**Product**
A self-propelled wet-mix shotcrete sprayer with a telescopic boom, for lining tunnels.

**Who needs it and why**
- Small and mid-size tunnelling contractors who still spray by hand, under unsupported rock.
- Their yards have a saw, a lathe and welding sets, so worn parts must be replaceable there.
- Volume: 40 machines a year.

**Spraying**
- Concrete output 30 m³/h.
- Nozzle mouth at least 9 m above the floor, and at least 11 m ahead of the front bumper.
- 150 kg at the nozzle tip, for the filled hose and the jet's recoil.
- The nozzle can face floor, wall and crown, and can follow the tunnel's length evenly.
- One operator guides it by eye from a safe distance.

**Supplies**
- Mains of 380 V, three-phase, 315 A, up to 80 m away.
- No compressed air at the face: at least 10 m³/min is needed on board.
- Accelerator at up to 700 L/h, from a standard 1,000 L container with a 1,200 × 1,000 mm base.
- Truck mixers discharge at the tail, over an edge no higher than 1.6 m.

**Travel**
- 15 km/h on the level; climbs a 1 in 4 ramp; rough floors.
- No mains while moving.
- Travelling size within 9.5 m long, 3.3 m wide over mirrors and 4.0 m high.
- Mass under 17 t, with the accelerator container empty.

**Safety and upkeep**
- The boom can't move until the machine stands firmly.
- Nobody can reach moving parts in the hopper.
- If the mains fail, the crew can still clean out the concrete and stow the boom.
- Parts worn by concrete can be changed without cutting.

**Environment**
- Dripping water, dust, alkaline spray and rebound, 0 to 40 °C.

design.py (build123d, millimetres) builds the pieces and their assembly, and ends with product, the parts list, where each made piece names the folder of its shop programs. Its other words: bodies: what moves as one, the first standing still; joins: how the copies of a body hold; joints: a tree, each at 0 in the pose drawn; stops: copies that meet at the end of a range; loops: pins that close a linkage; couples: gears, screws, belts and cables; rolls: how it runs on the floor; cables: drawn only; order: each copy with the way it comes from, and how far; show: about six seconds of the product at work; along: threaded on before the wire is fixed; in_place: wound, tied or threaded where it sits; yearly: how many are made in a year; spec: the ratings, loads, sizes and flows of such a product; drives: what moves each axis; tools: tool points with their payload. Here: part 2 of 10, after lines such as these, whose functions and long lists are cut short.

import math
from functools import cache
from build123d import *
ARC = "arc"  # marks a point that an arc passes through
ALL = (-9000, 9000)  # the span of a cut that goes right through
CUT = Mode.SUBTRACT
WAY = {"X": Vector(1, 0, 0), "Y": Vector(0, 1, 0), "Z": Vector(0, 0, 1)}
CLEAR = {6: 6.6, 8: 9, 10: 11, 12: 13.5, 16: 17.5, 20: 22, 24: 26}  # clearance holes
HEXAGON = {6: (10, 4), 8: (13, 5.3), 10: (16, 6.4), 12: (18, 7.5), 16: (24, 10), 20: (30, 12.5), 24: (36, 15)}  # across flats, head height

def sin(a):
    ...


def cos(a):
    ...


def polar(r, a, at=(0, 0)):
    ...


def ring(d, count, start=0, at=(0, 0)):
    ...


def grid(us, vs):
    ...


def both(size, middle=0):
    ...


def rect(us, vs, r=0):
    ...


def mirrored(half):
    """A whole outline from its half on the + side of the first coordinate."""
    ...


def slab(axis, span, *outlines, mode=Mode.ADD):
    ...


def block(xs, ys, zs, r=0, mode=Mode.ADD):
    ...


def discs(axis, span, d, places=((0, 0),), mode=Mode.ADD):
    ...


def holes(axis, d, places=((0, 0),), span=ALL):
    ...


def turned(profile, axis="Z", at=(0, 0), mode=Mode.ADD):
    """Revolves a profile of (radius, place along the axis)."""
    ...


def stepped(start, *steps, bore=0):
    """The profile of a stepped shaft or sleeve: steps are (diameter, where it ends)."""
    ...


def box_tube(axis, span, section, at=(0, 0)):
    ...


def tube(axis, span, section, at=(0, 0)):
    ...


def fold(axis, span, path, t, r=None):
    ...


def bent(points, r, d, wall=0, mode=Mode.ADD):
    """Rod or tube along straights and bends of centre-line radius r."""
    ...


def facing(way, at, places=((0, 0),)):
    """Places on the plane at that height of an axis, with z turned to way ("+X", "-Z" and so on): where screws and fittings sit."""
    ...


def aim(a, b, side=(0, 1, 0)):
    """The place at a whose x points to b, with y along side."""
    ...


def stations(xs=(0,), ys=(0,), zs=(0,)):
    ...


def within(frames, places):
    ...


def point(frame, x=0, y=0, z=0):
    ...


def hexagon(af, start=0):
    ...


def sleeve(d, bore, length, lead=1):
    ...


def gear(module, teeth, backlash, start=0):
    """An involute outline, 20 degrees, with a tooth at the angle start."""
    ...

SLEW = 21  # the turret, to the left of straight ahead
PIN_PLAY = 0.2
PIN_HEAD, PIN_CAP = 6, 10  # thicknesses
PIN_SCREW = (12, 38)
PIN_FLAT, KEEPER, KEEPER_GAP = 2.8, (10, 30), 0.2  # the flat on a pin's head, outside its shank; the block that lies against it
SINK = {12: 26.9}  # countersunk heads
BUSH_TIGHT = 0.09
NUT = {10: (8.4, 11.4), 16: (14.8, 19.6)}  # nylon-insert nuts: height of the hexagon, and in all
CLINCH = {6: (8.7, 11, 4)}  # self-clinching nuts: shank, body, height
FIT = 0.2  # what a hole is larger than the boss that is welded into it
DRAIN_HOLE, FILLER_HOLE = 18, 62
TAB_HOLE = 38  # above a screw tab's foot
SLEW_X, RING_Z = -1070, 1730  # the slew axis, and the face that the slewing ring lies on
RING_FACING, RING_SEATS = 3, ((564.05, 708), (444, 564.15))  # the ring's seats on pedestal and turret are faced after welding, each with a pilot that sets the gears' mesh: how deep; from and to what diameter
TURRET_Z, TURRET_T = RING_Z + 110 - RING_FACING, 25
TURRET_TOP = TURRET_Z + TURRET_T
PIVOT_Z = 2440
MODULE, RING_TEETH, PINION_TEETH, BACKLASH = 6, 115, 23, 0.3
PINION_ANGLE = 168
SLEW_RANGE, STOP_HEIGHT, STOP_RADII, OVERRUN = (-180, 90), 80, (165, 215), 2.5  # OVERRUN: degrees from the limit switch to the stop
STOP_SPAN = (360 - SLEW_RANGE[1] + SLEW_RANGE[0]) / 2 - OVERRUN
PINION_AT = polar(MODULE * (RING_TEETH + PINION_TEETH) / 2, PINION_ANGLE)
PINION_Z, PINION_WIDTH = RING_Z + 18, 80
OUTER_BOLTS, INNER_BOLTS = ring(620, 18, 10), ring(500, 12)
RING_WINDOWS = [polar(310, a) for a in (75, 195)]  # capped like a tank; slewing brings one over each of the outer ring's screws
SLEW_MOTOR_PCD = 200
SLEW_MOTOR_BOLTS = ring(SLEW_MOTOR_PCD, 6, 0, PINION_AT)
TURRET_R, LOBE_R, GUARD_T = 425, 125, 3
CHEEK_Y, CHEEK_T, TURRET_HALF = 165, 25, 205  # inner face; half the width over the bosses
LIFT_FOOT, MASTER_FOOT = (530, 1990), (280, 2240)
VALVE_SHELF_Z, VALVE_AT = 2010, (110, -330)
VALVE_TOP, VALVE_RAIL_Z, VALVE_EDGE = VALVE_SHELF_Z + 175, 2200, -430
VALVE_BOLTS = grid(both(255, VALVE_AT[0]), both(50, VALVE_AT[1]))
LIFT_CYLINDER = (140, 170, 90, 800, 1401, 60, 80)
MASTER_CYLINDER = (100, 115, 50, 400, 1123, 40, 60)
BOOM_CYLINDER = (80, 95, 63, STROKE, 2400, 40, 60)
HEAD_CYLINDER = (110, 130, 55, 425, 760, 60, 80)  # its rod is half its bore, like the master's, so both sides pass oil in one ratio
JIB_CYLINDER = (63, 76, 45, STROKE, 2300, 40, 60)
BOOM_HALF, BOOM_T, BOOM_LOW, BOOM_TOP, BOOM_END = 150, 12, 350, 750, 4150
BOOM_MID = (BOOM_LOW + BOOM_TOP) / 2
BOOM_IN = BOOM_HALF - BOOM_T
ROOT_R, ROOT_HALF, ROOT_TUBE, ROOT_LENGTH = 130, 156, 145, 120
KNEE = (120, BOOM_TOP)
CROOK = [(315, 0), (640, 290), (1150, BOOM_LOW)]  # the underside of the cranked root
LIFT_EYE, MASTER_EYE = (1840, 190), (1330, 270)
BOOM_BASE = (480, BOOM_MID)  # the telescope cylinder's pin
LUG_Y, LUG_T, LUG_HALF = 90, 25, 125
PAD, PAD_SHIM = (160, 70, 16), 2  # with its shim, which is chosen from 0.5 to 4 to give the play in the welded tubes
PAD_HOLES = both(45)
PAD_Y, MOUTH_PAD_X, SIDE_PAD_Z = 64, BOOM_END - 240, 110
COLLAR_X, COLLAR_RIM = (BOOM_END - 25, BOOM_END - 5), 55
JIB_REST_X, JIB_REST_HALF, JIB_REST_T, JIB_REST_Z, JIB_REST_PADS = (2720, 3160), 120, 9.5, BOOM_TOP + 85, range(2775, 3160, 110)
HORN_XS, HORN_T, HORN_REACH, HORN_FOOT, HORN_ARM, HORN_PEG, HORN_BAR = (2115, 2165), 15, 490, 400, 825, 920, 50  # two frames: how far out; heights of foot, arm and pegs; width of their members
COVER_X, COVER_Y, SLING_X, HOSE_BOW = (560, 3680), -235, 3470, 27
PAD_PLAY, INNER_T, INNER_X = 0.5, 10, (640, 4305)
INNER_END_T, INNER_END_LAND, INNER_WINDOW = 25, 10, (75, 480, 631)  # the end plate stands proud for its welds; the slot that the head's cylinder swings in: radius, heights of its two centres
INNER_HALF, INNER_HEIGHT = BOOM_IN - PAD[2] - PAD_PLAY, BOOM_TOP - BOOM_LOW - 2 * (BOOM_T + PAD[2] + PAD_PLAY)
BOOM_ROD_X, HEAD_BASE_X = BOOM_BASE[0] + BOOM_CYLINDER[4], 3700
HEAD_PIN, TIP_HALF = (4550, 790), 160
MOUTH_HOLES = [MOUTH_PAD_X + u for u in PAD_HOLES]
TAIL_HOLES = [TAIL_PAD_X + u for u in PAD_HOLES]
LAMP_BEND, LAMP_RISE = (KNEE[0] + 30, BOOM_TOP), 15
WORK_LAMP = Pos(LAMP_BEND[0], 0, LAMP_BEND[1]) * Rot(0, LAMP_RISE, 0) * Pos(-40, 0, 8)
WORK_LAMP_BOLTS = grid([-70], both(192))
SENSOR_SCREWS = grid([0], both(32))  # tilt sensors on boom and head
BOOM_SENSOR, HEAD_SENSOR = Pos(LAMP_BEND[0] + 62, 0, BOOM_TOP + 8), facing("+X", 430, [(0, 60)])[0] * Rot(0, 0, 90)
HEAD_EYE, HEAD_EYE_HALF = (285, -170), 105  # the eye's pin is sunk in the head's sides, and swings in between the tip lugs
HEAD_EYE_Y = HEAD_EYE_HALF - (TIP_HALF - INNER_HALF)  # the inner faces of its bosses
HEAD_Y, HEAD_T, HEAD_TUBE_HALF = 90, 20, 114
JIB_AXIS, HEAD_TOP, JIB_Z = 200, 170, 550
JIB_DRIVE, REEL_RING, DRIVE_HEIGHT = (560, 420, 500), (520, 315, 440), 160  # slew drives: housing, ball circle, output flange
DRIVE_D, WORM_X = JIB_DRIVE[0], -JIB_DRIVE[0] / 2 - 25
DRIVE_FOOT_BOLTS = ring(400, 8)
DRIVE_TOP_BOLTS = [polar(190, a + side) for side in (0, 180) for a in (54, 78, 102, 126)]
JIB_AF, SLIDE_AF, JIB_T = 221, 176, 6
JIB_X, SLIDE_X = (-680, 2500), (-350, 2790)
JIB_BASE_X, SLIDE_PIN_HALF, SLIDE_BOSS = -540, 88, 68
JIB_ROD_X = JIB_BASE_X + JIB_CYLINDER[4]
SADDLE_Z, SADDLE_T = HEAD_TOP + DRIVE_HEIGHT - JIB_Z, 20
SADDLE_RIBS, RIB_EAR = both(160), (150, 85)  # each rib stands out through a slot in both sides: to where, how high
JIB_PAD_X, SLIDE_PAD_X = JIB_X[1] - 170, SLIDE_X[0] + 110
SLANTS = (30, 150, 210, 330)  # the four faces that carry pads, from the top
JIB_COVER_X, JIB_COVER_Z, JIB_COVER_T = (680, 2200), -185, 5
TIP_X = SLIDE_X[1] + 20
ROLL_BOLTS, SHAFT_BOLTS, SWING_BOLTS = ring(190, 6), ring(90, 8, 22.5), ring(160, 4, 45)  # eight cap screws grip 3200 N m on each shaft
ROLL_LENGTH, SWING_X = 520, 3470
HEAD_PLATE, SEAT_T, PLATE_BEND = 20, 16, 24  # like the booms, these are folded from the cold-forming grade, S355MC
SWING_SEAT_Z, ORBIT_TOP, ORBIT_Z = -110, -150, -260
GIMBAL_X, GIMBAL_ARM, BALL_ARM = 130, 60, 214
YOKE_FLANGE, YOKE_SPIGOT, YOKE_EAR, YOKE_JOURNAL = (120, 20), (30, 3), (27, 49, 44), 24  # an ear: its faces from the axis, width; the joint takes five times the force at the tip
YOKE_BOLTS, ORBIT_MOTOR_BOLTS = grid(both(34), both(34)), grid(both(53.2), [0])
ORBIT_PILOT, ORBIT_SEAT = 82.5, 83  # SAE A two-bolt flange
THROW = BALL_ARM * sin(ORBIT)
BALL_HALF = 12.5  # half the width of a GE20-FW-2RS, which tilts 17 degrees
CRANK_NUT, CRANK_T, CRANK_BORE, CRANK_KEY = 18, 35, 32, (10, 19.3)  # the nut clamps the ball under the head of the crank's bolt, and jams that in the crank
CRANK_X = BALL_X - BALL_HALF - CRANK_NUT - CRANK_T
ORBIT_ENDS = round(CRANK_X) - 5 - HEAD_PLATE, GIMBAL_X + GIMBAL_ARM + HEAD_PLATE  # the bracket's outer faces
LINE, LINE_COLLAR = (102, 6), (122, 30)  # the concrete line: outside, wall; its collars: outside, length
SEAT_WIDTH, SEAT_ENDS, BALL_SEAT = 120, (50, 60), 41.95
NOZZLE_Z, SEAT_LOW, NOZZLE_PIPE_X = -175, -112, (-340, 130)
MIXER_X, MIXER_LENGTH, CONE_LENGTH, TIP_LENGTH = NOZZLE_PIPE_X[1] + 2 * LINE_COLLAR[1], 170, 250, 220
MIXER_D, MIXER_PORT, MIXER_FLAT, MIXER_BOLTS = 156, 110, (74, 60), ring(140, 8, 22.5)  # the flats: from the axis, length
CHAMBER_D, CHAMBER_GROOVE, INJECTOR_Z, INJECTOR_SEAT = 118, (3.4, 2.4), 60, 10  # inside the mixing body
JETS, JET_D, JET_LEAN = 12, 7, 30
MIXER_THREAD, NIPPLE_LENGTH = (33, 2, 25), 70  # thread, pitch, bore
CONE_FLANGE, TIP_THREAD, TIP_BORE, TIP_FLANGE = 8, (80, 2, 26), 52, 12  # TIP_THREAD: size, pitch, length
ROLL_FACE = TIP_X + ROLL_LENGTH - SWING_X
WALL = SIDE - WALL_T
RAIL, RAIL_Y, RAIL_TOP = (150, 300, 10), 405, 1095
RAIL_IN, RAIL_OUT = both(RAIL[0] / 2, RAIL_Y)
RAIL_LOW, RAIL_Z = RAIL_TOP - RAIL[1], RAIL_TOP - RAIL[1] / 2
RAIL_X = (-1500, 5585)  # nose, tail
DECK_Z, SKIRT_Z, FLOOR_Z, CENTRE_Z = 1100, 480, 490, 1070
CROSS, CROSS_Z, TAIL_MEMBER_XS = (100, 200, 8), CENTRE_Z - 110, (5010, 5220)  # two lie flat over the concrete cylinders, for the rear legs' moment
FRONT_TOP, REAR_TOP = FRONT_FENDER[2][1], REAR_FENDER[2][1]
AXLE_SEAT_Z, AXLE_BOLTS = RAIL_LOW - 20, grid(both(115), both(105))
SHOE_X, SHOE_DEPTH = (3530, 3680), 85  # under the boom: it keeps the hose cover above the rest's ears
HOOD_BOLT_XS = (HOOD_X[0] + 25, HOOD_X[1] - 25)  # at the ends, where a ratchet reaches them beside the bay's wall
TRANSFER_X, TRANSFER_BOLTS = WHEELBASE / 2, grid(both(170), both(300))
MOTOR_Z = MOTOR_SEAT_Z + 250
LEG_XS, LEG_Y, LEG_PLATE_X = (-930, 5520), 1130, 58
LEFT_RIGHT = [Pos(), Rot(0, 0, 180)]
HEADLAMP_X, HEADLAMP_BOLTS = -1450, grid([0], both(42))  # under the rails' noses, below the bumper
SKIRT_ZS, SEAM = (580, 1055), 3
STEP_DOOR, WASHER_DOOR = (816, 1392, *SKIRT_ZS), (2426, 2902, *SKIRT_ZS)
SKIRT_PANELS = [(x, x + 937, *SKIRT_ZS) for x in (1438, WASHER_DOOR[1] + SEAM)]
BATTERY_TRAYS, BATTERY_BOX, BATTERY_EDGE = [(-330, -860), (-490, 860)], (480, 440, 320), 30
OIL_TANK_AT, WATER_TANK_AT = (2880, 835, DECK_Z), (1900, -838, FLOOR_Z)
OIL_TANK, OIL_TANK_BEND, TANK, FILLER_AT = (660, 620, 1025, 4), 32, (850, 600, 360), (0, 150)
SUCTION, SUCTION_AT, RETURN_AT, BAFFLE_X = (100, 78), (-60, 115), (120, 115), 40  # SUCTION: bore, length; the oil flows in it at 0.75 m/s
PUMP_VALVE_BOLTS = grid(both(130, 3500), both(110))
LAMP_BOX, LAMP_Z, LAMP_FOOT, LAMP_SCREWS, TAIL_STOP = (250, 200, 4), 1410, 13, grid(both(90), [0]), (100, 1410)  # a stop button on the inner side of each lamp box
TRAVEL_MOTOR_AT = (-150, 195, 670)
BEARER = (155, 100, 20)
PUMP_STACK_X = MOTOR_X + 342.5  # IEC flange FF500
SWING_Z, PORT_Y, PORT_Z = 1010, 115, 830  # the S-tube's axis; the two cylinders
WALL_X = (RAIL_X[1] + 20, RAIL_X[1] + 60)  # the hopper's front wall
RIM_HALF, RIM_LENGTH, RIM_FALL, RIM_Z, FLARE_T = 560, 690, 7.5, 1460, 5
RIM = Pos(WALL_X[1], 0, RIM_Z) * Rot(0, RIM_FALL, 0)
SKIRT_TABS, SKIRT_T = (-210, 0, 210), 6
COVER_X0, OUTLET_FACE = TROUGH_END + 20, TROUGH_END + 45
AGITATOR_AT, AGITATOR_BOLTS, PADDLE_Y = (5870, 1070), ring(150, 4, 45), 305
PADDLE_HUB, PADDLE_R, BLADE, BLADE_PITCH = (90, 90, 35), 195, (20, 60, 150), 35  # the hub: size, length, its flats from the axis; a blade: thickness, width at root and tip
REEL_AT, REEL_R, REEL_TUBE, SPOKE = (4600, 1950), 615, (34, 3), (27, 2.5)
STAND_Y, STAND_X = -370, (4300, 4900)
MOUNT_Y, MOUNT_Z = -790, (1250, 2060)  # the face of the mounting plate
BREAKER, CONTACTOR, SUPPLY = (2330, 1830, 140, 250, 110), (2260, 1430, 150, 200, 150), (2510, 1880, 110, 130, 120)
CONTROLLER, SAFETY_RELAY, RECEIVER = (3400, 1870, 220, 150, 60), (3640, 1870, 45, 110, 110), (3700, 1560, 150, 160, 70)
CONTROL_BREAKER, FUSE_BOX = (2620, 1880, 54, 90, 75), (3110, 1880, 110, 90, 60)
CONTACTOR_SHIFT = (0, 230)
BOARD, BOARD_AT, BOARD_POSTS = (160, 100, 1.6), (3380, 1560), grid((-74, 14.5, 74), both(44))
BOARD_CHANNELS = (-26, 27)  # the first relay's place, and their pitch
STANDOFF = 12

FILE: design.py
DOOR_STOPS = [Pos(door[end], -WALL, sum(SKIRT_ZS) / 2) * Rot(0, 180 * end, 0) for door in (STEP_DOOR, SKIRT_PANELS[0], WASHER_DOOR, SKIRT_PANELS[1]) for end in (0, 1) if (door, end) != (WASHER_DOOR, 1)]
LAMP_PLACES = [Pos(LEG_XS[1] + 80, 45 - LEG_Y, 0), Pos(LEG_XS[1] + 80, LEG_Y - 45, 2 * LAMP_Z) * Rot(180, 0, 0)]
TANK_PLACES = Pos(*OIL_TANK_AT), Pos(*WATER_TANK_AT) * Rot(0, 0, 180)
OIL_FILLER, WATER_FILLER = (point(tank, *FILLER_AT)[:2] for tank in TANK_PLACES)
# A bulkhead stands between the oil tank's ports: the returning oil goes through its far hole or over it, and sheds its air on the way
BAFFLE = Pos(BAFFLE_X, OIL_TANK[3] - OIL_TANK[1] / 2, 6) * Rot(0, 0, 180) * Rot(90, 0, 0) * Pos(0, -RAIL_OUT, -FLOOR_Z)
SHAFT_BEARING, OUTLET = facing("-X", WALL_X[1], [(0, SWING_Z)])[0], facing("+X", OUTLET_FACE, [(0, SWING_Z)])[0]
BATTERY_PLACES = [Pos(x, y, FRONT_TOP) for x, y in BATTERY_TRAYS]
TRAVEL_MOTOR = facing("-X", TRANSFER_X + TRAVEL_MOTOR_AT[0], [TRAVEL_MOTOR_AT[1:]])[0]
AGITATOR = facing("+Y", 0, [AGITATOR_AT])[0] * Rot(0, 0, -90)
PADDLES = within(AGITATOR, stations(zs=both(PADDLE_Y, -PADDLE_HUB[1] / 2)))
BLADES = [hub * turn * Pos(0, 0, PADDLE_HUB[1] / 2) * Rot(0, hand * BLADE_PITCH, 0) for hub, hand in zip(PADDLES, (1, -1)) for turn in LEFT_RIGHT]  # right and left hand: both push inward, to the ports
SKIRT_LINES = [RIM * Pos(440, RIM_HALF + 30, 8), RIM * Pos(440, -RIM_HALF - 30, 8) * Rot(0, 0, 180), *(RIM * Pos(RIM_LENGTH + 20, y, 8) * Rot(0, 0, -90) for y in both(281))]
SKIRT_BOLTS = within(SKIRT_LINES, facing("-Y", 0, grid(SKIRT_TABS, [TAB_HOLE])))
PUMP_STACK = facing("+X", PUMP_STACK_X, [(0, MOTOR_Z)])[0]
SLIP_RING = facing("+Y", STAND_Y + 20, [REEL_AT])[0] * Rot(0, 0, 180)
BOARD_PLACE = facing("-Y", MOUNT_Y + 3 - STANDOFF, [BOARD_AT])[0]
BOARD_OUTS = [(BOARD_AT[0] + BOARD_CHANNELS[0] + k * BOARD_CHANNELS[1] + 3.5, -808, BOARD_AT[1] + 48) for k in range(4)]  # pump motor, compressor, grease pump, work lamp
BOARD_INS = [(BOARD_AT[0] + BOARD_CHANNELS[0] + k * BOARD_CHANNELS[1] - 3.5, -808, BOARD_AT[1] - 48) for k in range(4)]
MODULE_SCREWS = [(x + u, z + side * (h / 2 + 12)) for (x, z, _, h, _), shifts in [(CONTACTOR, CONTACTOR_SHIFT), *((m, [0]) for m in (BREAKER, CONTROL_BREAKER, SUPPLY, FUSE_BOX, CONTROLLER, SAFETY_RELAY, RECEIVER))] for u in shifts for side in (-1, 1)]


# ---------------------------------------------------------------- fasteners and pins
@cache
def bolt(d, length):
    with BuildPart() as piece:
        slab("Z", (0, HEXAGON[d][1]), hexagon(HEXAGON[d][0]))
        discs("Z", (-length, 0), d)
    return piece.part


@cache
def cap_screw(d, length):
    with BuildPart() as piece:
        turned(stepped(-length, (d, 0), (1.5 * d, d)))
        slab("Z", (0.45 * d, d), hexagon(0.85 * d), mode=CUT)
    return piece.part


@cache
def sunk_screw(d, length):
    with BuildPart() as piece:
        turned([(0, -length), (d / 2, -length), (d / 2, (d - SINK[d]) / 2), (SINK[d] / 2, 0), (0, 0)])
        slab("Z", (-0.36 * d, 0), hexagon(0.64 * d), mode=CUT)
    return piece.part


@cache
def pan_screw(d, length):
    with BuildPart() as piece:
        turned([(0, -length), (d / 2, -length), (d / 2, 0), (0.95 * d, 0), (0.95 * d, 0.4 * d), (0.55 * d, 0.78 * d), (0, 0.78 * d)])
    return piece.part


def o_ring(bore, cord):
    turned(ring(cord, 8, at=((bore + cord) / 2, 0)))


def lock_nut(d):
    slab("Z", (0, NUT[d][0]), hexagon(HEXAGON[d][0]))
    discs("Z", (0, NUT[d][1]), HEXAGON[d][0] - 1.5)
    holes("Z", d)


def clinch_nut(d):
    shank, body, height = CLINCH[d]
    turned(stepped(-0.9, (shank, 0), (body, height), bore=d))


def pin(d, length):
    """Head below z = 0, with a flat for the keeper; the cap's screw goes into the far end."""
    r, end = (d - PIN_PLAY) / 2, length + 0.5
    turned([(0, -PIN_HEAD), (d / 2 + 9, -PIN_HEAD), (d / 2 + 10, 1 - PIN_HEAD), (d / 2 + 10, 0), (r, 0), (r, end - 3), (r - 1.5, end), (0, end)])
    holes("Z", PIN_SCREW[0], span=(end - PIN_SCREW[1], end))
    block((d / 2 + PIN_FLAT, d), both(d), (-PIN_HEAD, 0), mode=CUT)


def beside(head, d):
    """The keeper's place, from the place of a pin's head."""
    return head * Pos(d / 2 + PIN_FLAT + KEEPER_GAP, 0, -PIN_HEAD)


def keepers(frame, *pins):
    """The keepers of a link's pins, each given as (size, half its length, place)."""
    return [beside(frame * facing("+Y", -half, [at])[0], d) for d, half, at in pins]


def pin_cap(d):
    hole = CLEAR[PIN_SCREW[0]]
    turned([(hole / 2, 0), (d / 2 + 10, 0), (d / 2 + 10, PIN_CAP - 1), (d / 2 + 9, PIN_CAP), (SINK[12] / 2, PIN_CAP), (hole / 2, PIN_CAP - (SINK[12] - hole) / 2)])


def bush(bore, seat, flange, length):
    """The flange lies below z = 0."""
    r = (seat + BUSH_TIGHT) / 2
    turned([(bore / 2 + 1, -flange), (seat / 2 + 10, -flange), (seat / 2 + 10, 0), (r, 0), (r, length - 2), (r - 0.7, length), (bore / 2 + 1, length), (bore / 2, length - 1), (bore / 2, 1 - flange)])


def barrel(bore, outside, rod, stroke, closed, pin, eye, valve=0, stop_tube=0):
    """A cylinder's barrel, from its eye at the origin along x; valve is the side (z) of its holding valve."""
    neck = 1.6 * pin
    gland = neck + 90 + stroke + stop_tube
    turned([(0, neck), (outside / 2 - 10, neck), (outside / 2, neck + 10), (outside / 2, gland), (outside / 2 + 4, gland), (outside / 2 + 4, gland + 60), (rod / 2 + 0.1, gland + 60),
            (rod / 2 + 0.1, gland - stop_tube), (bore / 2, gland - stop_tube), (bore / 2, neck + 30), (0, neck + 30)], "X")
    discs("Y", both(eye / 2), 1.8 * pin)
    block((0, neck + 2), both(eye / 2 - 5), both(0.6 * pin))
    holes("Y", pin, span=both(eye))
    if valve:
        z = valve * outside / 2
        block((gland - 330, gland - 210), (-35, 35), sorted((z - valve * 6, z + valve * 55)))
        bent([(gland - 215, 0, z + valve * 30), (gland - 30, 0, z + valve * 30), (gland - 30, 0, z - valve * 3)], 20, 16)


def piston_rod(bore, outside, rod, stroke, closed, pin, eye):
    """Its rod and piston, from the rod's eye at the origin along x."""
    end = closed - 1.6 * pin - 30
    turned(stepped(0.7 * pin, (min(rod, eye - 4), 1.6 * pin), (rod, end - 60), (bore - 0.2, end)), "X")
    discs("Y", both(eye / 2), 1.8 * pin)
    holes("Y", pin, span=both(eye))


@cache
def make_lock_nut_m10():
    with BuildPart() as piece:
        lock_nut(10)
    return piece.part


@cache
def make_clinch_nut_m6():
    with BuildPart() as piece:
        clinch_nut(6)
    return piece.part


@cache
def make_large_pin_cap():
    with BuildPart() as piece:
        pin_cap(80)
    return piece.part


@cache
def make_small_pin_cap():
    with BuildPart() as piece:
        pin_cap(40)
    return piece.part


@cache
def make_pin_keeper():
    """Welded beside a pin's head: the pin stands still, and the bush turns on it."""
    with BuildPart() as piece:
        block((0, KEEPER[0]), both(KEEPER[1] / 2), (0, PIN_HEAD))
    return piece.part


# ---------------------------------------------------------------- turret
def turret_outline(less=0):
    """Round about the slew axis, with a lobe for the pinion; it starts at the end of a straight, where the large arc begins."""
    spread = math.degrees(math.acos((TURRET_R - LOBE_R) / math.hypot(*PINION_AT)))
    big, small, a = TURRET_R - less, LOBE_R - less, PINION_ANGLE
    return [polar(big, a + spread), (*polar(big, a + 180), ARC), polar(big, a - spread), polar(small, a - spread, PINION_AT), (*polar(small, a, PINION_AT), ARC), polar(small, a + spread, PINION_AT)]


def make_slewing_ring_outer():
    with BuildPart() as piece:
        slab("Z", (0, 100), gear(MODULE, RING_TEETH, BACKLASH, 180 + SLEW + PINION_ANGLE))
        turned(stepped(0, (564.2, 40), (580.2, 70), (564.2, 100)), mode=CUT)
        holes("Z", CLEAR[16], OUTER_BOLTS)
        holes("Z", 26, OUTER_BOLTS, (82, 100))
    return piece.part


def make_slewing_ring_inner():
    with BuildPart() as piece:
        turned(stepped(10, (564, 40.1), (580, 69.9), (564, 110), bore=450))
        holes("Z", 24, INNER_BOLTS, (65, 110))
    return piece.part


def make_turret_plate():
    with BuildPart() as piece:
        slab("Z", (TURRET_Z, TURRET_TOP), turret_outline())
        turned(stepped(TURRET_Z, (RING_SEATS[1][1], TURRET_Z + RING_FACING), bore=RING_SEATS[1][0]), mode=CUT)
        holes("Z", CLEAR[24], INNER_BOLTS)
        holes("Z", FILLER_HOLE, RING_WINDOWS)
        holes("Z", 140, [(20, 0)])
        holes("Z", 150 + FIT, [PINION_AT])
        holes("Z", 12, SLEW_MOTOR_BOLTS)
    return piece.part


def make_gear_guard():
    """A skirt round ring gear and pinion, butt-welded in one straight."""
    with BuildPart() as piece:
        slab("Z", (RING_Z + 20, TURRET_Z), turret_outline())
        slab("Z", ALL, turret_outline(GUARD_T), mode=CUT)
        a, b = (Vector(*p) for p in turret_outline()[2:4])
        add(aim((a + b) / 2, b, WAY["Z"]) * Solid.make_box(1, 2 * PIVOT_Z, 20, Plane((0, 0, -10))), mode=CUT)
    return piece.part


def make_turret_cheek():
    with BuildPart() as piece:
        top = (0, PIVOT_Z)
        slab("Y", (0, CHEEK_T), [(-270, TURRET_TOP), (370, TURRET_TOP), (400, 1905, 30), (620, 1905, 70), (650, 2020, 90), polar(130, 48, top), (*polar(130, 105, top), ARC), polar(130, 166, top)])
        for d, at in ((150 + FIT, top), (110 + FIT, LIFT_FOOT), (80 + FIT, MASTER_FOOT)):
            holes("Y", d, [at])
    return piece.part


def make_inner_cheek():
    # It carries the inner ends of both cylinders' bosses
    with BuildPart() as piece:
        slab("Y", (0, CHEEK_T), [(90, TURRET_TOP), (370, TURRET_TOP), (400, 1905, 30), (610, 1905, 70), (625, 2020, 70), (310, 2310, 50), (200, 2295, 40)])
        holes("Y", 110 + FIT, [LIFT_FOOT])
        holes("Y", 80 + FIT, [MASTER_FOOT])
    return piece.part


@cache
def make_slew_stop():
    # Inside the slewing ring: one hangs from the turret and meets the other, should the limit switch fail
    with BuildPart() as piece:
        (inner, outer), a = STOP_RADII, STOP_SPAN / 2
        slab("Z", (0, STOP_HEIGHT), [polar(outer, -a), (outer, 0, ARC), polar(outer, a), polar(inner, a), (inner, 0, ARC), polar(inner, -a)])
    return piece.part


def make_turret_web():
    # Between the cheeks, with a way for the supply hoses
    with BuildPart() as piece:
        slab("X", (-110, -98), rect(both(CHEEK_Y), (TURRET_TOP, 2250)))
        holes("X", 140, [(0, 2060)])
    return piece.part


def make_pivot_boss():
    with BuildPart() as piece:
        turned(sleeve(150, 80, TURRET_HALF - 160))
    return piece.part


def make_lift_foot_boss():
    with BuildPart() as piece:
        turned(sleeve(110, 60, TURRET_HALF - 41))
    return piece.part


def make_master_foot_boss():
    with BuildPart() as piece:
        turned(sleeve(80, 40, TURRET_HALF - 31))
    return piece.part


def make_valve_shelf():
    """A channel on the cheek, open upward, round the boom's valve bank."""
    with BuildPart() as piece:
        x = VALVE_AT[0]
        fold("Y", (VALVE_EDGE, -CHEEK_Y - CHEEK_T), [(x - 300, VALVE_RAIL_Z), (x - 300, VALVE_SHELF_Z - 6), (x + 300, VALVE_SHELF_Z - 6), (x + 300, VALVE_RAIL_Z)], 6)
        holes("Z", CLEAR[10], VALVE_BOLTS)
        holes("Z", 44, [at for at in INNER_BOLTS if at[1] < -200])
    return piece.part


def make_boom_valve_bank():
    with BuildPart() as piece:
        x, y = VALVE_AT
        block(both(270, x), both(65, y), (VALVE_SHELF_Z, VALVE_SHELF_Z + 5))
        sections = [x + 52 * k for k in range(-4, 5)]
        slab("Z", (VALVE_SHELF_Z + 5, VALVE_SHELF_Z + 140), *(rect(both(25, u), both(60, y), 4) for u in sections))
        discs("Y", (y - 110, y - 60), 40, grid(sections, [VALVE_SHELF_Z + 100]))
        discs("Z", (VALVE_SHELF_Z + 140, VALVE_TOP), 26, grid(sections, both(28, y)))
        holes("Z", CLEAR[10], VALVE_BOLTS)
    return piece.part


def make_slew_gearmotor():
    with BuildPart() as piece:
        turned([(35.1, -10), (75, -10), (75, 0), (115, 0), (115, 20), (78, 20), (78, 130), (86, 140), (86, 230), (80, 235), (80, 310), (55, 320), (55, 420), (0, 420), (0, 60), (35.1, 60)])
        block((-30, 30), (40, 85), (345, 410))
        block(both(35), (70, 125), (150, 220), 6)  # the limit switch
        holes("Z", CLEAR[12], ring(SLEW_MOTOR_PCD, 6), (0, 20))
    return piece.part


def make_slew_gearmotor_shaft():
    # A pinion shaft, under the gear guard
    with BuildPart() as piece:
        slab("Z", (0, PINION_WIDTH), gear(MODULE, PINION_TEETH, BACKLASH))
        discs("Z", (PINION_WIDTH, TURRET_TOP - PINION_Z + 59.9), 70)
    return piece.part


# ---------------------------------------------------------------- main boom
def make_boom_side():
    with BuildPart() as piece:
        slab("Y", (0, BOOM_T), [polar(ROOT_R, 158), (*polar(ROOT_R, 225), ARC), polar(ROOT_R, 295), *CROOK, (BOOM_END, BOOM_LOW), (BOOM_END, BOOM_TOP), KNEE])
        holes("Y", ROOT_TUBE + FIT)
        holes("Y", 80 + FIT, [BOOM_BASE])
        holes("Y", CLEAR[10], grid(MOUTH_HOLES, both(SIDE_PAD_Z, BOOM_MID)))
    return piece.part


def make_boom_top():
    """Top flange and back of the root in one."""
    with BuildPart() as piece:
        fold("Y", both(BOOM_IN), [(BOOM_END, BOOM_TOP), KNEE, polar(ROOT_R, 158)], BOOM_T)
        holes("Z", CLEAR[10], grid(MOUTH_HOLES, both(PAD_Y)))
        holes("Z", 100, [(BOOM_BASE[0] + 50, 0)])
    return piece.part


def make_boom_bottom():
    with BuildPart() as piece:
        fold("Y", both(BOOM_IN), [polar(ROOT_R, 295), *CROOK, (BOOM_END, BOOM_LOW)], BOOM_T)
        holes("Z", CLEAR[10], grid(MOUTH_HOLES, both(PAD_Y)))
    return piece.part


def make_root_doubler():
    with BuildPart() as piece:
        slab("Y", (0, 6), [(-108, 40, 60), (-80, -95, 70), (50, -105, 60), (290, 20, 40), (370, 330, 60), (40, 420, 60)])
        holes("Y", ROOT_TUBE + FIT)
    return piece.part


def make_root_tube():
    # It carries a bush
    with BuildPart() as piece:
        turned(sleeve(ROOT_TUBE, 95, ROOT_LENGTH))
    return piece.part


def make_root_bush():
    # Pressed into the root
    with BuildPart() as piece:
        bush(80, 95, 3, 80)
    return piece.part


def make_cylinder_lug():
    with BuildPart() as piece:
        slab("Y", (0, LUG_T), [(CROOK[2][0] + 20, BOOM_LOW), (MASTER_EYE[0] - 40, 190, 80), (1600, 205, 200), (LIFT_EYE[0], 85, 130), (2420, 325), (2420, BOOM_LOW)])
        holes("Y", 110 + FIT, [LIFT_EYE])
        holes("Y", 80 + FIT, [MASTER_EYE])
    return piece.part


@cache
def make_eye_boss_60():
    with BuildPart() as piece:
        turned(sleeve(110, 60, LUG_HALF - 41))
    return piece.part


@cache
def make_eye_boss_40():
    with BuildPart() as piece:
        turned(sleeve(80, 40, LUG_HALF - 31))
    return piece.part


def make_base_boss():
    with BuildPart() as piece:
        turned(sleeve(80, 40, TIP_HALF - 31))
    return piece.part


def make_boom_collar():
    with BuildPart() as piece:
        side = BOOM_HALF + COLLAR_RIM
        slab("X", COLLAR_X, mirrored([(side, BOOM_LOW - COLLAR_RIM, 30), (side, BOOM_TOP + 10, 30), (BOOM_HALF, BOOM_TOP + SHOE_DEPTH + 8, 30)]))
        slab("X", ALL, rect(both(BOOM_HALF + FIT / 2), (BOOM_LOW - FIT / 2, BOOM_TOP + FIT / 2)), mode=CUT)
    return piece.part


def make_hose_cover():
    """Seven pairs of hydraulic lines run behind it."""
    with BuildPart() as piece:
        fold("X", COVER_X, [(-BOOM_HALF, BOOM_TOP - 10), (COVER_Y, BOOM_TOP - 10), (COVER_Y, BOOM_LOW + 10), (-BOOM_HALF, BOOM_LOW + 10)], 3, 3)
    return piece.part


@cache
def make_boom_shoe():
    """The stowed boom lies on it, between the ears of the rest."""
    with BuildPart() as piece:
        low = BOOM_LOW - SHOE_DEPTH
        fold("X", SHOE_X, [(-BOOM_HALF, BOOM_LOW), (-BOOM_HALF, low), (BOOM_HALF, low), (BOOM_HALF, BOOM_LOW)], BOOM_T, 26)
    return piece.part


def make_jib_rest():
    """A low pad under the folded jib: a length of channel 240 x 85, drawn lying on its back."""
    with BuildPart() as piece:
        block(JIB_REST_X, both(JIB_REST_HALF), (0, JIB_REST_Z - BOOM_TOP))
        block(ALL, both(JIB_REST_HALF - JIB_REST_T), (JIB_REST_T, ALL[1]), mode=CUT)
    return piece.part


def make_hose_horn():
    """Two of them make a braced cradle: for travel, the jib's slide lies in it between the pegs, and the hose's loops hang over it."""
    with BuildPart() as piece:
        y0, y1, under = BOOM_HALF, HORN_REACH, HORN_ARM - HORN_BAR
        slab("X", (0, HORN_T), [(y0, HORN_FOOT), (y0 + HORN_BAR / 2, HORN_FOOT), (y1, under, 40), (y1, HORN_PEG, 15), (y1 - 40, HORN_PEG, 15), (y1 - 60, HORN_ARM, 20),
                                (y0 + 60, HORN_ARM, 20), (y0 + 40, HORN_PEG, 15), (y0, HORN_PEG, 15)])
        slab("X", ALL, [(y0 + HORN_BAR, HORN_FOOT + 2.2 * HORN_BAR, 15), (y1 - 1.4 * HORN_BAR, under, 15), (y0 + HORN_BAR, under, 15)], mode=CUT)
    return piece.part


@cache
def make_sling_eye():
    with BuildPart() as piece:
        slab("Y", (-6, 6), [(-45, 0), (45, 0), (35, 80, 33), (-35, 80, 33)])
        holes("Y", 34, [(0, 45)])
    return piece.part


def make_lamp_bracket():
    with BuildPart() as piece:
        fold("Y", both(210), [polar(170, 180 - LAMP_RISE, LAMP_BEND), LAMP_BEND, (LAMP_BEND[0] + 100, BOOM_TOP)], 8)
        add([WORK_LAMP * Solid.make_cylinder(4, 20, Plane((u, v, -10))) for u, v in WORK_LAMP_BOLTS], mode=CUT)
        holes("Z", 6, [point(BOOM_SENSOR, *at)[:2] for at in SENSOR_SCREWS])
    return piece.part


def make_work_lamp():
    with BuildPart() as piece:
        block((-110, -30), both(208), (0, 8))
        block((-95, -45), both(110), (8, 40))
        slab("Y", both(175), [(-120, 55), (-100, 35), (-25, 30), (-25, 200), (-100, 190), (-120, 170)])
        block((-33, 0), both(155), (50, 180), mode=CUT)
        holes("Z", CLEAR[8], WORK_LAMP_BOLTS, (0, 8))
    return piece.part


@cache
def make_tilt_sensor():
    with BuildPart() as piece:
        block(both(22), both(42), (0, 6), 6)
        block(both(22), both(23), (6, 28), 4)
        holes("Z", CLEAR[6], SENSOR_SCREWS)
    return piece.part


@cache
def make_slide_pad():
    # Inside the mouth of a boom, or on the tail of the one that slides in it; it is screwed from behind
    with BuildPart() as piece:
        block(both(PAD[0] / 2), both(PAD[1] / 2), (PAD_SHIM, PAD[2]))
        holes("Z", 10, grid(PAD_HOLES, [0]))
    return piece.part


@cache
def make_pad_shim():
    # Under each slide pad
    with BuildPart() as piece:
        block(both(PAD[0] / 2), both(PAD[1] / 2), (0, PAD_SHIM))
        holes("Z", CLEAR[10], grid(PAD_HOLES, [0]))
    return piece.part


def make_inner_boom_side():
    with BuildPart() as piece:
        block(INNER_X, (0, INNER_T), both(INNER_HEIGHT / 2))
        holes("Y", 80 + FIT, [(BOOM_ROD_X, 0)])
        holes("Y", 110 + FIT, [(HEAD_BASE_X, 0)])
        holes("Y", CLEAR[10], grid(TAIL_HOLES, both(SIDE_PAD_Z)))
    return piece.part


def make_inner_boom_flange():
    """Top and bottom, welded between the sides."""
    with BuildPart() as piece:
        block(INNER_X, both(INNER_HALF - INNER_T), (INNER_HEIGHT / 2 - INNER_T, INNER_HEIGHT / 2))
        holes("Z", CLEAR[10], grid(TAIL_HOLES, both(PAD_Y)))
    return piece.part


def make_inner_boom_end():
    # Between the tip lugs: it keeps the box square when the jib stands out to the side
    r, low, high = INNER_WINDOW
    with BuildPart() as piece:
        slab("X", (INNER_X[1], INNER_X[1] + INNER_END_T), rect(both(INNER_HALF), both(INNER_HEIGHT / 2 + INNER_END_LAND, BOOM_MID)))
        slab("X", ALL, [(-r, low), (0, low - r, ARC), (r, low), (r, high), (0, high + r, ARC), (-r, high)], mode=CUT)
    return piece.part


def make_tip_lug():
    with BuildPart() as piece:
        slab("Y", (0, 20), [(BOOM_END + 30, 395), (4440, 375, 30), polar(90, -25, HEAD_PIN), (*polar(90, 55, HEAD_PIN), ARC), polar(90, 130, HEAD_PIN), (4330, 715, 60), (BOOM_END + 30, 715)])
        holes("Y", 110 + FIT, [HEAD_PIN])
    return piece.part


@cache
def make_tip_boss():
    """It serves the head's pivot and its cylinder's eye, and as the spigot for the oil tank's return hose."""
    with BuildPart() as piece:
        turned(sleeve(110, 60, TIP_HALF - INNER_HALF))
    return piece.part


def make_pivot_pin():
    with BuildPart() as piece:
        pin(80, 2 * TURRET_HALF)
    return piece.part


def make_lift_foot_pin():
    with BuildPart() as piece:
        pin(60, 2 * TURRET_HALF)
    return piece.part


def make_master_foot_pin():
    with BuildPart() as piece:
        pin(40, 2 * TURRET_HALF)
    return piece.part


@cache
def make_eye_pin_60():
    with BuildPart() as piece:
        pin(60, 2 * LUG_HALF)
    return piece.part


@cache
def make_eye_pin_40():
    with BuildPart() as piece:
        pin(40, 2 * LUG_HALF)
    return piece.part


def make_base_pin():
    with BuildPart() as piece:
        pin(40, 2 * TIP_HALF)
    return piece.part


def make_head_pin():
    with BuildPart() as piece:
        pin(60, 2 * TIP_HALF)
    return piece.part

def make_head_eye_pin():
    with BuildPart() as piece:
        pin(60, 2 * HEAD_EYE_HALF)
    return piece.part


def make_lift_barrel():
    with BuildPart() as piece:
        barrel(*LIFT_CYLINDER, valve=-1, stop_tube=110)
    return piece.part


def make_lift_rod():
    with BuildPart() as piece:
        piston_rod(*LIFT_CYLINDER)
    return piece.part


def make_master_barrel():
    with BuildPart() as piece:
        barrel(*MASTER_CYLINDER, valve=1, stop_tube=330)
    return piece.part


def make_master_rod():
    with BuildPart() as piece:
        piston_rod(*MASTER_CYLINDER)
    return piece.part


def make_boom_telescope_barrel():
    with BuildPart() as piece:
        barrel(*BOOM_CYLINDER)
    return piece.part


def make_boom_telescope_rod():
    with BuildPart() as piece:
        piston_rod(*BOOM_CYLINDER)
    return piece.part


def make_head_barrel():
    with BuildPart() as piece:
        barrel(*HEAD_CYLINDER)
    return piece.part


def make_head_rod():
    with BuildPart() as piece:
        piston_rod(*HEAD_CYLINDER[:-1], 2 * HEAD_EYE_Y - 2)
    return piece.part


# ---------------------------------------------------------------- levelling head and jib
def hexagon_half(af, span, pin_x, pad_x, boss=80):
    """One side of a hexagonal tube; the halves meet on their inner edges, and the weld fills the vee."""
    r = (af / 2 - JIB_T) / cos(30)
    fold("X", span, [polar(r, a) for a in (90, 30, -30, -90)], JIB_T)
    holes("Y", boss + FIT, [(pin_x, 0)])
    add([Rot(a, 0, 0) * Solid.make_cylinder(CLEAR[10] / 2, af, Plane((pad_x + u, 0, 0))) for a in SLANTS[2:] for u in PAD_HOLES], mode=CUT)


def make_head_side():
    with BuildPart() as piece:
        slab("Y", (0, HEAD_T), [(-20, HEAD_TOP - 25), (-85, 20, 80), (-50, -75, 80), (290, -265, 85), (450, -180, 15), (450, -110, 10), (430, -95), (430, HEAD_TOP - 25)])
        holes("Y", 110 + FIT, [(0, 0), HEAD_EYE])
    return piece.part


def make_head_top():
    with BuildPart() as piece:
        discs("Z", (HEAD_TOP - 25, HEAD_TOP), DRIVE_D, [(JIB_AXIS, 0)])
        holes("Z", CLEAR[16], [(JIB_AXIS + u, v) for u, v in DRIVE_FOOT_BOLTS])
        holes("Z", 140, [(JIB_AXIS, 0)])
    return piece.part


def make_head_front():
    with BuildPart() as piece:
        slab("X", (422, 430), rect(both(HEAD_Y), (-160, HEAD_TOP - 25)))
        holes("X", 6, [point(HEAD_SENSOR, *at)[1:] for at in SENSOR_SCREWS])
    return piece.part


def make_head_tube():
    # Between the head's sides
    with BuildPart() as piece:
        turned(sleeve(110, 75, 2 * HEAD_TUBE_HALF))
    return piece.part


def make_head_bush():
    # Pressed into the head's tube
    with BuildPart() as piece:
        bush(60, 75, 6.5, 60)
    return piece.part


def drive_housing(d, balls, flange):
    r, race, seat = d / 2, balls / 2 + 7.6, balls / 2 - 7.4
    turned([(100, 0), (r - 15, 0), (r - 15, 15), (r, 20), (r, 105), (r - 15, 120), (seat, 120), (seat, 70), (race, 70), (race, 50), (seat, 50), (seat, 40), (100, 40)])
    holes("Z", 16, DRIVE_FOOT_BOLTS, (0, 30))


def make_worm_drive_housing():
    with BuildPart() as piece:
        drive_housing(*JIB_DRIVE)
        turned(stepped(-190, (100, -175), (120, 175), (135, 195), (85, 380)), "Y", (WORM_X, 70))
        block(both(30, WORM_X), (290, 360), (90, 130))
        discs("Y", (-250, -190), 80, [(WORM_X, 70)])  # the limit switch
    return piece.part


def drive_ring(d, balls, flange):
    turned(stepped(41, (balls - 15, 50.1), (balls + 15, 69.9), (balls - 15, 121), (flange, DRIVE_HEIGHT), bore=balls - 115))
    holes("Z", 16, DRIVE_TOP_BOLTS, (DRIVE_HEIGHT - 36, DRIVE_HEIGHT))


def make_worm_drive_ring():
    with BuildPart() as piece:
        drive_ring(*JIB_DRIVE)
    return piece.part


def make_saddle_plate():
    with BuildPart() as piece:
        discs("Z", (SADDLE_Z, SADDLE_Z + SADDLE_T), 450)
        holes("Z", CLEAR[16], DRIVE_TOP_BOLTS)
        holes("Z", 140)
    return piece.part


def make_saddle_side():
    with BuildPart() as piece:
        low = SADDLE_Z + SADDLE_T
        slab("Y", (0, 10), [(-180, low), (180, low), (250, -120, 150), (620, -50), (620, 10), (-180, 10)])
        slab("Y", ALL, *(rect(both(5 + FIT, x), (low, low + RIB_EAR[1] + FIT)) for x in SADDLE_RIBS), mode=CUT)
    return piece.part


def make_saddle_rib():
    with BuildPart() as piece:
        r, low = JIB_AF / 2 / cos(30), SADDLE_Z + SADDLE_T
        slab("X", (-5, 5), [(0, -r), *mirrored([polar(r, -30), (JIB_AF / 2, low + RIB_EAR[1]), (JIB_AF / 2 + 12, low + RIB_EAR[1]), (RIB_EAR[0], low + 10), (RIB_EAR[0], low)])])
    return piece.part


def make_jib_half():
    with BuildPart() as piece:
        hexagon_half(JIB_AF, JIB_X, JIB_BASE_X, JIB_PAD_X)
        slab("Y", ALL, rect((JIB_X[0] + 25, JIB_X[0] + 80), both(22), 5), mode=CUT)
    return piece.part


def make_slide_half():
    with BuildPart() as piece:
        hexagon_half(SLIDE_AF, SLIDE_X, JIB_ROD_X, SLIDE_PAD_X, SLIDE_BOSS)
    return piece.part


def make_jib_collar():
    with BuildPart() as piece:
        slab("X", (0, 12), [(*p, 15) for p in hexagon(JIB_AF + 80, 30)])
        slab("X", ALL, hexagon(JIB_AF + FIT, 30), mode=CUT)
    return piece.part


def make_jib_valve_guard():
    """It bridges the jib over the slew axis, and slopes out over the hoses on one side."""
    with BuildPart() as piece:
        y = JIB_AF / 2
        fold("X", (-110, 110), [(-250, 0), (-250, 60), (-60, 150), (y, 150), (y, 20)], 5, 25)
    return piece.part


def make_jib_hose_cover():
    """The lines to the spray head run in it."""
    with BuildPart() as piece:
        y = JIB_AF / 2
        fold("X", JIB_COVER_X, [(y, -20), (y, JIB_COVER_Z), (-y, JIB_COVER_Z), (-y, -20)], JIB_COVER_T, JIB_COVER_T)
    return piece.part


def make_slide_boss():
    # For the rod of the jib's cylinder
    with BuildPart() as piece:
        turned(sleeve(SLIDE_BOSS, 40, SLIDE_PIN_HALF - 31))
    return piece.part


def make_slide_pin():
    # Inside the jib
    with BuildPart() as piece:
        pin(40, 2 * SLIDE_PIN_HALF)
    return piece.part


def make_jib_telescope_barrel():
    with BuildPart() as piece:
        barrel(*JIB_CYLINDER)
    return piece.part


def make_jib_telescope_rod():
    with BuildPart() as piece:
        piston_rod(*JIB_CYLINDER)
    return piece.part


# ---------------------------------------------------------------- spray head
def rotary_actuator(d, length, flange, bolts):
    """A helical actuator's housing: its flange on z = 0, its bore open at both ends."""
    turned(stepped(0, (flange, 20), (d, length - 30), (d + 10, length), bore=80.2))
    holes("Z", CLEAR[12], bolts, (0, 20))
    block((-30, 30), (d / 2 - 8, d / 2 + 25), both(45, length / 2))


def collar(line, size):
    """A weld-on pipe end; its joint face is at z = 0, with a lip for the coupling."""
    r = line[0] / 2
    turned([(r - line[1], -size[1]), (r, -size[1]), (r, -12), (size[0] / 2, -12), (size[0] / 2, 0), (r - line[1], 0)])


def coupling_bolts(size):
    return both(size[0] / 2 + 26)


def coupling_half(line, size):
    """About x, above z = 1; one lug is tapped for the other half's bolt."""
    r, lugs = size[0] / 2, coupling_bolts(size)
    discs("X", both(22), 2 * r + 24)
    block(both(15), both(lugs[1] + 14), (0, 20), 4)
    turned(stepped(-22, (line[0] + 2, -12), (2 * r, 12), (line[0] + 2, 22)), "X", mode=CUT)
    block(ALL, ALL, (-200, 1), mode=CUT)
    holes("Z", CLEAR[12], [(0, lugs[0])])
    holes("Z", 12, [(0, lugs[1])])


def make_slide_end():
    with BuildPart() as piece:
        discs("X", (SLIDE_X[1], TIP_X), 230)
        holes("X", 12, ROLL_BOLTS)
    return piece.part


def make_roll_actuator():
    with BuildPart() as piece:
        rotary_actuator(150, ROLL_LENGTH - 26, 220, ROLL_BOLTS)
    return piece.part


def make_roll_actuator_shaft():
    with BuildPart() as piece:
        turned(stepped(2, (80, ROLL_LENGTH - 25.9), (150, ROLL_LENGTH)))
        holes("Z", 12, SHAFT_BOLTS, (ROLL_LENGTH - 22, ROLL_LENGTH))
    return piece.part


def make_swing_bracket():
    with BuildPart() as piece:
        fold("Y", both(100), [(ROLL_FACE, 75), (ROLL_FACE, SWING_SEAT_Z - HEAD_PLATE), (105, SWING_SEAT_Z - HEAD_PLATE)], HEAD_PLATE, PLATE_BEND)
        holes("X", CLEAR[12], SHAFT_BOLTS)
        holes("Z", 128)
        holes("Z", 12, SWING_BOLTS)
    return piece.part


def make_swing_actuator():
    with BuildPart() as piece:
        rotary_actuator(128, 220, 185, SWING_BOLTS)
    return piece.part


def make_swing_actuator_shaft():
    with BuildPart() as piece:
        turned(stepped(ORBIT_TOP - SWING_SEAT_Z, (124, -0.1), (80, 220.1), (100, 230)))
        holes("Z", 12, SHAFT_BOLTS, (ORBIT_TOP - SWING_SEAT_Z, ORBIT_TOP - SWING_SEAT_Z + 22))
    return piece.part


def make_orbit_bracket():
    with BuildPart() as piece:
        back, front = ORBIT_ENDS
        fold("Y", both(72), [(front, ORBIT_Z - 62), (front, ORBIT_TOP), (back, ORBIT_TOP), (back, ORBIT_Z - 62)], HEAD_PLATE, PLATE_BEND)
        holes("Z", CLEAR[12], SHAFT_BOLTS)
        holes("X", ORBIT_SEAT, [(0, ORBIT_Z)], (back, 0))
        holes("X", 12, [(u, ORBIT_Z) for u, _ in ORBIT_MOTOR_BOLTS], (back, 0))
        holes("X", CLEAR[12], [(u, ORBIT_Z + v) for u, v in YOKE_BOLTS], (0, front))
        holes("X", YOKE_SPIGOT[0], [(0, ORBIT_Z)], (0, front))
    return piece.part


def make_orbit_motor():
    with BuildPart() as piece:
        slab("Z", (0, 14), [(-85, 0, 16), (0, -52, 45), (85, 0, 16), (0, 52, 45)])
        turned(stepped(-8, (ORBIT_PILOT, 0), (82, 130)))
        block((-25, 25), (30, 52), (50, 110))
        holes("Z", CLEAR[12], ORBIT_MOTOR_BOLTS)
        holes("Z", CRANK_BORE + 0.2, span=(-8, 60))
    return piece.part


def make_orbit_motor_shaft():
    with BuildPart() as piece:
        discs("Z", (ORBIT_ENDS[0] - 59.9 - CRANK_X, 30), CRANK_BORE - 0.02)
        block((0, CRANK_KEY[1] - 0.3), both(CRANK_KEY[0] / 2), (1, 29))
    return piece.part


def make_orbit_crank():
    # Its throw sets the nozzle's cone
    with BuildPart() as piece:
        discs("Z", (0, CRANK_T), 104)
        holes("Z", CRANK_BORE)
        block((0, CRANK_KEY[1]), both(CRANK_KEY[0] / 2), ALL, mode=CUT)
        holes("Z", 20, [(0, -THROW)])
        holes("X", 12, [(0, CRANK_T / 2)], (0, 60))  # its screw bears on the key
    return piece.part


def make_crank_ball():
    with BuildPart() as piece:
        turned([(10.05, -BALL_HALF), (12.6, -BALL_HALF), (17.75, 0, ARC), (12.6, BALL_HALF), (10.05, BALL_HALF)])
    return piece.part


def make_crank_ball_seat():
    # Lined with PTFE fabric and sealed on both sides: it runs without grease, and the gimbal keeps it in place along its axis
    with BuildPart() as piece:
        turned([(15.9, -8), (21, -8), (21, 8), (15.9, 8), (17.8, 0, ARC)])
    return piece.part


@cache
def make_gimbal_fork():
    # The nozzle's pivot
    with BuildPart() as piece:
        (d, t), (inner, outer, width) = YOKE_FLANGE, YOKE_EAR
        back, half = GIMBAL_ARM - t, width / 2
        turned(stepped(back, (d, GIMBAL_ARM), (YOKE_SPIGOT[0] - 0.1, GIMBAL_ARM + YOKE_SPIGOT[1])))
        for faces in ((-outer, -inner), (inner, outer)):
            slab("X", faces, [(-half, 0), (0, -half, ARC), (half, 0), (half, back), (-half, back)])
        holes("X", YOKE_JOURNAL + 0.1)
        holes("Z", 12, YOKE_BOLTS, (back, GIMBAL_ARM))
    return piece.part


def make_gimbal_cross():
    with BuildPart() as piece:
        shoulder, end = YOKE_EAR[0] - 0.1, YOKE_EAR[1] - 1
        for axis in "YZ":
            turned(stepped(-end, (YOKE_JOURNAL, -shoulder), (YOKE_JOURNAL + 6, shoulder), (YOKE_JOURNAL, end)), axis)
    return piece.part


def make_nozzle_seat():
    with BuildPart() as piece:
        front, back, low = -GIMBAL_ARM, -BALL_ARM - SEAT_T / 2, SEAT_LOW
        fold("Y", both(SEAT_WIDTH / 2), [(back, SEAT_ENDS[0]), (back, low), (front, low), (front, SEAT_ENDS[1])], SEAT_T, PLATE_BEND)
        holes("X", BALL_SEAT, span=(back, back + 20))
        holes("X", CLEAR[12], YOKE_BOLTS)  # those in the back leg let the driver through
        holes("X", YOKE_SPIGOT[0], span=(front - 20, front))
    return piece.part


def make_nozzle_saddle():
    with BuildPart() as piece:
        r = LINE[0] / 2
        slab("X", (-5, 5), [polar(r, 140, (0, NOZZLE_Z)), (0, NOZZLE_Z + r, ARC), polar(r, 40, (0, NOZZLE_Z)), (r * cos(40), SEAT_LOW), (-r * cos(40), SEAT_LOW)])
    return piece.part


def make_nozzle_pipe():
    with BuildPart() as piece:
        tube("Z", NOZZLE_PIPE_X, LINE)
    return piece.part


@cache
def make_line_collar():
    with BuildPart() as piece:
        collar(LINE, LINE_COLLAR)
    return piece.part


@cache
def make_line_coupling():
    with BuildPart() as piece:
        coupling_half(LINE, LINE_COLLAR)
    return piece.part


def mixer_profile():
    r, bore, chamber, (width, depth) = LINE[0] / 2, LINE[0] / 2 - LINE[1], CHAMBER_D / 2, CHAMBER_GROOVE
    return [(bore, 0), (r, 0), (r, 40), (MIXER_D / 2, INJECTOR_Z), (MIXER_D / 2, MIXER_LENGTH), (chamber + width, MIXER_LENGTH), (chamber + width, MIXER_LENGTH - depth), (chamber, MIXER_LENGTH - depth),
            (chamber, INJECTOR_Z + INJECTOR_SEAT), (r, INJECTOR_Z + INJECTOR_SEAT), (r, INJECTOR_Z), (bore, INJECTOR_Z)]


def make_mixing_body():
    """Air and accelerator meet in its chamber, round the injector ring; each nipple seals on a flat."""
    with BuildPart() as piece:
        turned(mixer_profile())
        for side in (-1, 1):
            block(ALL, sorted((side * MIXER_FLAT[0], side * MIXER_D)), both(MIXER_FLAT[1] / 2, MIXER_PORT), mode=CUT)
            holes("Y", MIXER_THREAD[0], [(0, MIXER_PORT)], (0, side * MIXER_D))
        holes("Z", 8, MIXER_BOLTS, (MIXER_LENGTH - 12, MIXER_LENGTH))
    return piece.part


def make_injector_ring():
    # Its jets blow the air and the accelerator forward into the concrete from all sides; it comes out for cleaning
    with BuildPart() as piece:
        length = MIXER_LENGTH - INJECTOR_Z - 0.2
        turned(stepped(0, (LINE[0] - 0.1, length), bore=LINE[0] - 2 * LINE[1]))
        jet = Solid.make_cylinder(JET_D / 2, 25, Plane((CHAMBER_D / 2, 0, length - 40), z_dir=(-cos(JET_LEAN), 0, sin(JET_LEAN))))
        add([Rot(0, 0, 360 * k / JETS) * jet for k in range(JETS)], mode=CUT)
    return piece.part


def make_mixer_o_ring():
    with BuildPart() as piece:
        o_ring(CHAMBER_D, 3)
    return piece.part


def make_nozzle_cone():
    with BuildPart() as piece:
        r, spigot, neck = LINE[0] / 2, CHAMBER_D / 2 - 0.1, TIP_THREAD[0] / 2
        turned([(r - LINE[1], 0), (r, 0), (r, -INJECTOR_SEAT), (spigot, -INJECTOR_SEAT), (spigot, 0), (MIXER_D / 2, 0), (MIXER_D / 2, CONE_FLANGE), (r + 1, CONE_FLANGE),
                (neck, CONE_LENGTH - TIP_THREAD[2] - 10), (neck, CONE_LENGTH - 1.5), (neck - 1.5, CONE_LENGTH), (TIP_BORE / 2, CONE_LENGTH), (TIP_BORE / 2, CONE_LENGTH - 30)])
        holes("Z", CLEAR[8], MIXER_BOLTS)
    return piece.part


def make_nozzle_tip():
    """A wearing part; its socket screws onto the cone, whose end seals on the polyurethane."""
    with BuildPart() as piece:
        r, low = TIP_THREAD[0] / 2, 4 - TIP_THREAD[2]
        turned([(TIP_BORE / 2, 0), (r, 0), (r, low), (r + 6, low), (r + 6, TIP_FLANGE - 4), (34, TIP_FLANGE + 8), (28, TIP_LENGTH), (22.5, TIP_LENGTH), (22.5, TIP_LENGTH - 40)])
    return piece.part


@cache
def make_mixer_nipple():
    with BuildPart() as piece:
        d, _, bore = MIXER_THREAD
        turned(stepped(-12, (d, 0), (d + 9, 2), (bore + 7, NIPPLE_LENGTH)))
        slab("Z", (2, 20), hexagon(d + 8))
        holes("Z", bore)
    return piece.part


# ---------------------------------------------------------------- frame
def make_main_rail():
    with BuildPart() as piece:
        box_tube("X", RAIL_X, RAIL)
        holes("Z", 8, grid(HOOD_BOLT_XS, [0]), (0, RAIL[1]))
        holes("Z", 8, [(HEADLAMP_X + u, v) for u, v in HEADLAMP_BOLTS], (-RAIL[1], 0))
    return piece.part


@cache
def make_cross_member():
    # Between the rails
    with BuildPart() as piece:
        box_tube("Y", both(RAIL_IN), CROSS, (0, CROSS_Z))
    return piece.part


@cache
def make_axle_pad():
    # Under the rails, and on the rear axle's cradles
    with BuildPart() as piece:
        block(both(150), both(135), (AXLE_SEAT_Z, RAIL_LOW), 20)
        holes("Z", CLEAR[20], AXLE_BOLTS)
    return piece.part


def make_bearer_plate():
    """Under the engine's feet, as a step behind each front leg, and on edge under the delivery line's bracket on the rear wheel's arch."""
    with BuildPart() as piece:
        length, width, t = BEARER
        block(both(length / 2), both(width / 2), (-t, 0))
        holes("Z", 16)
    return piece.part


def make_transfer_bearer():
    # The transfer box hangs from it
    with BuildPart() as piece:
        block(both(220, TRANSFER_X), both(RAIL_IN), (820, 840))
        holes("Z", 16, [(TRANSFER_X + u, v) for u, v in TRANSFER_BOLTS])
    return piece.part


def make_centre_deck():
    # The pump motor and the valve block stand on it
    with BuildPart() as piece:
        block((1400, 3700), both(RAIL_IN), (CENTRE_Z - 10, CENTRE_Z))
        holes("Z", 10, PUMP_VALVE_BOLTS)
        block((3060, 3310), both(305), ALL, 40, CUT)
    return piece.part
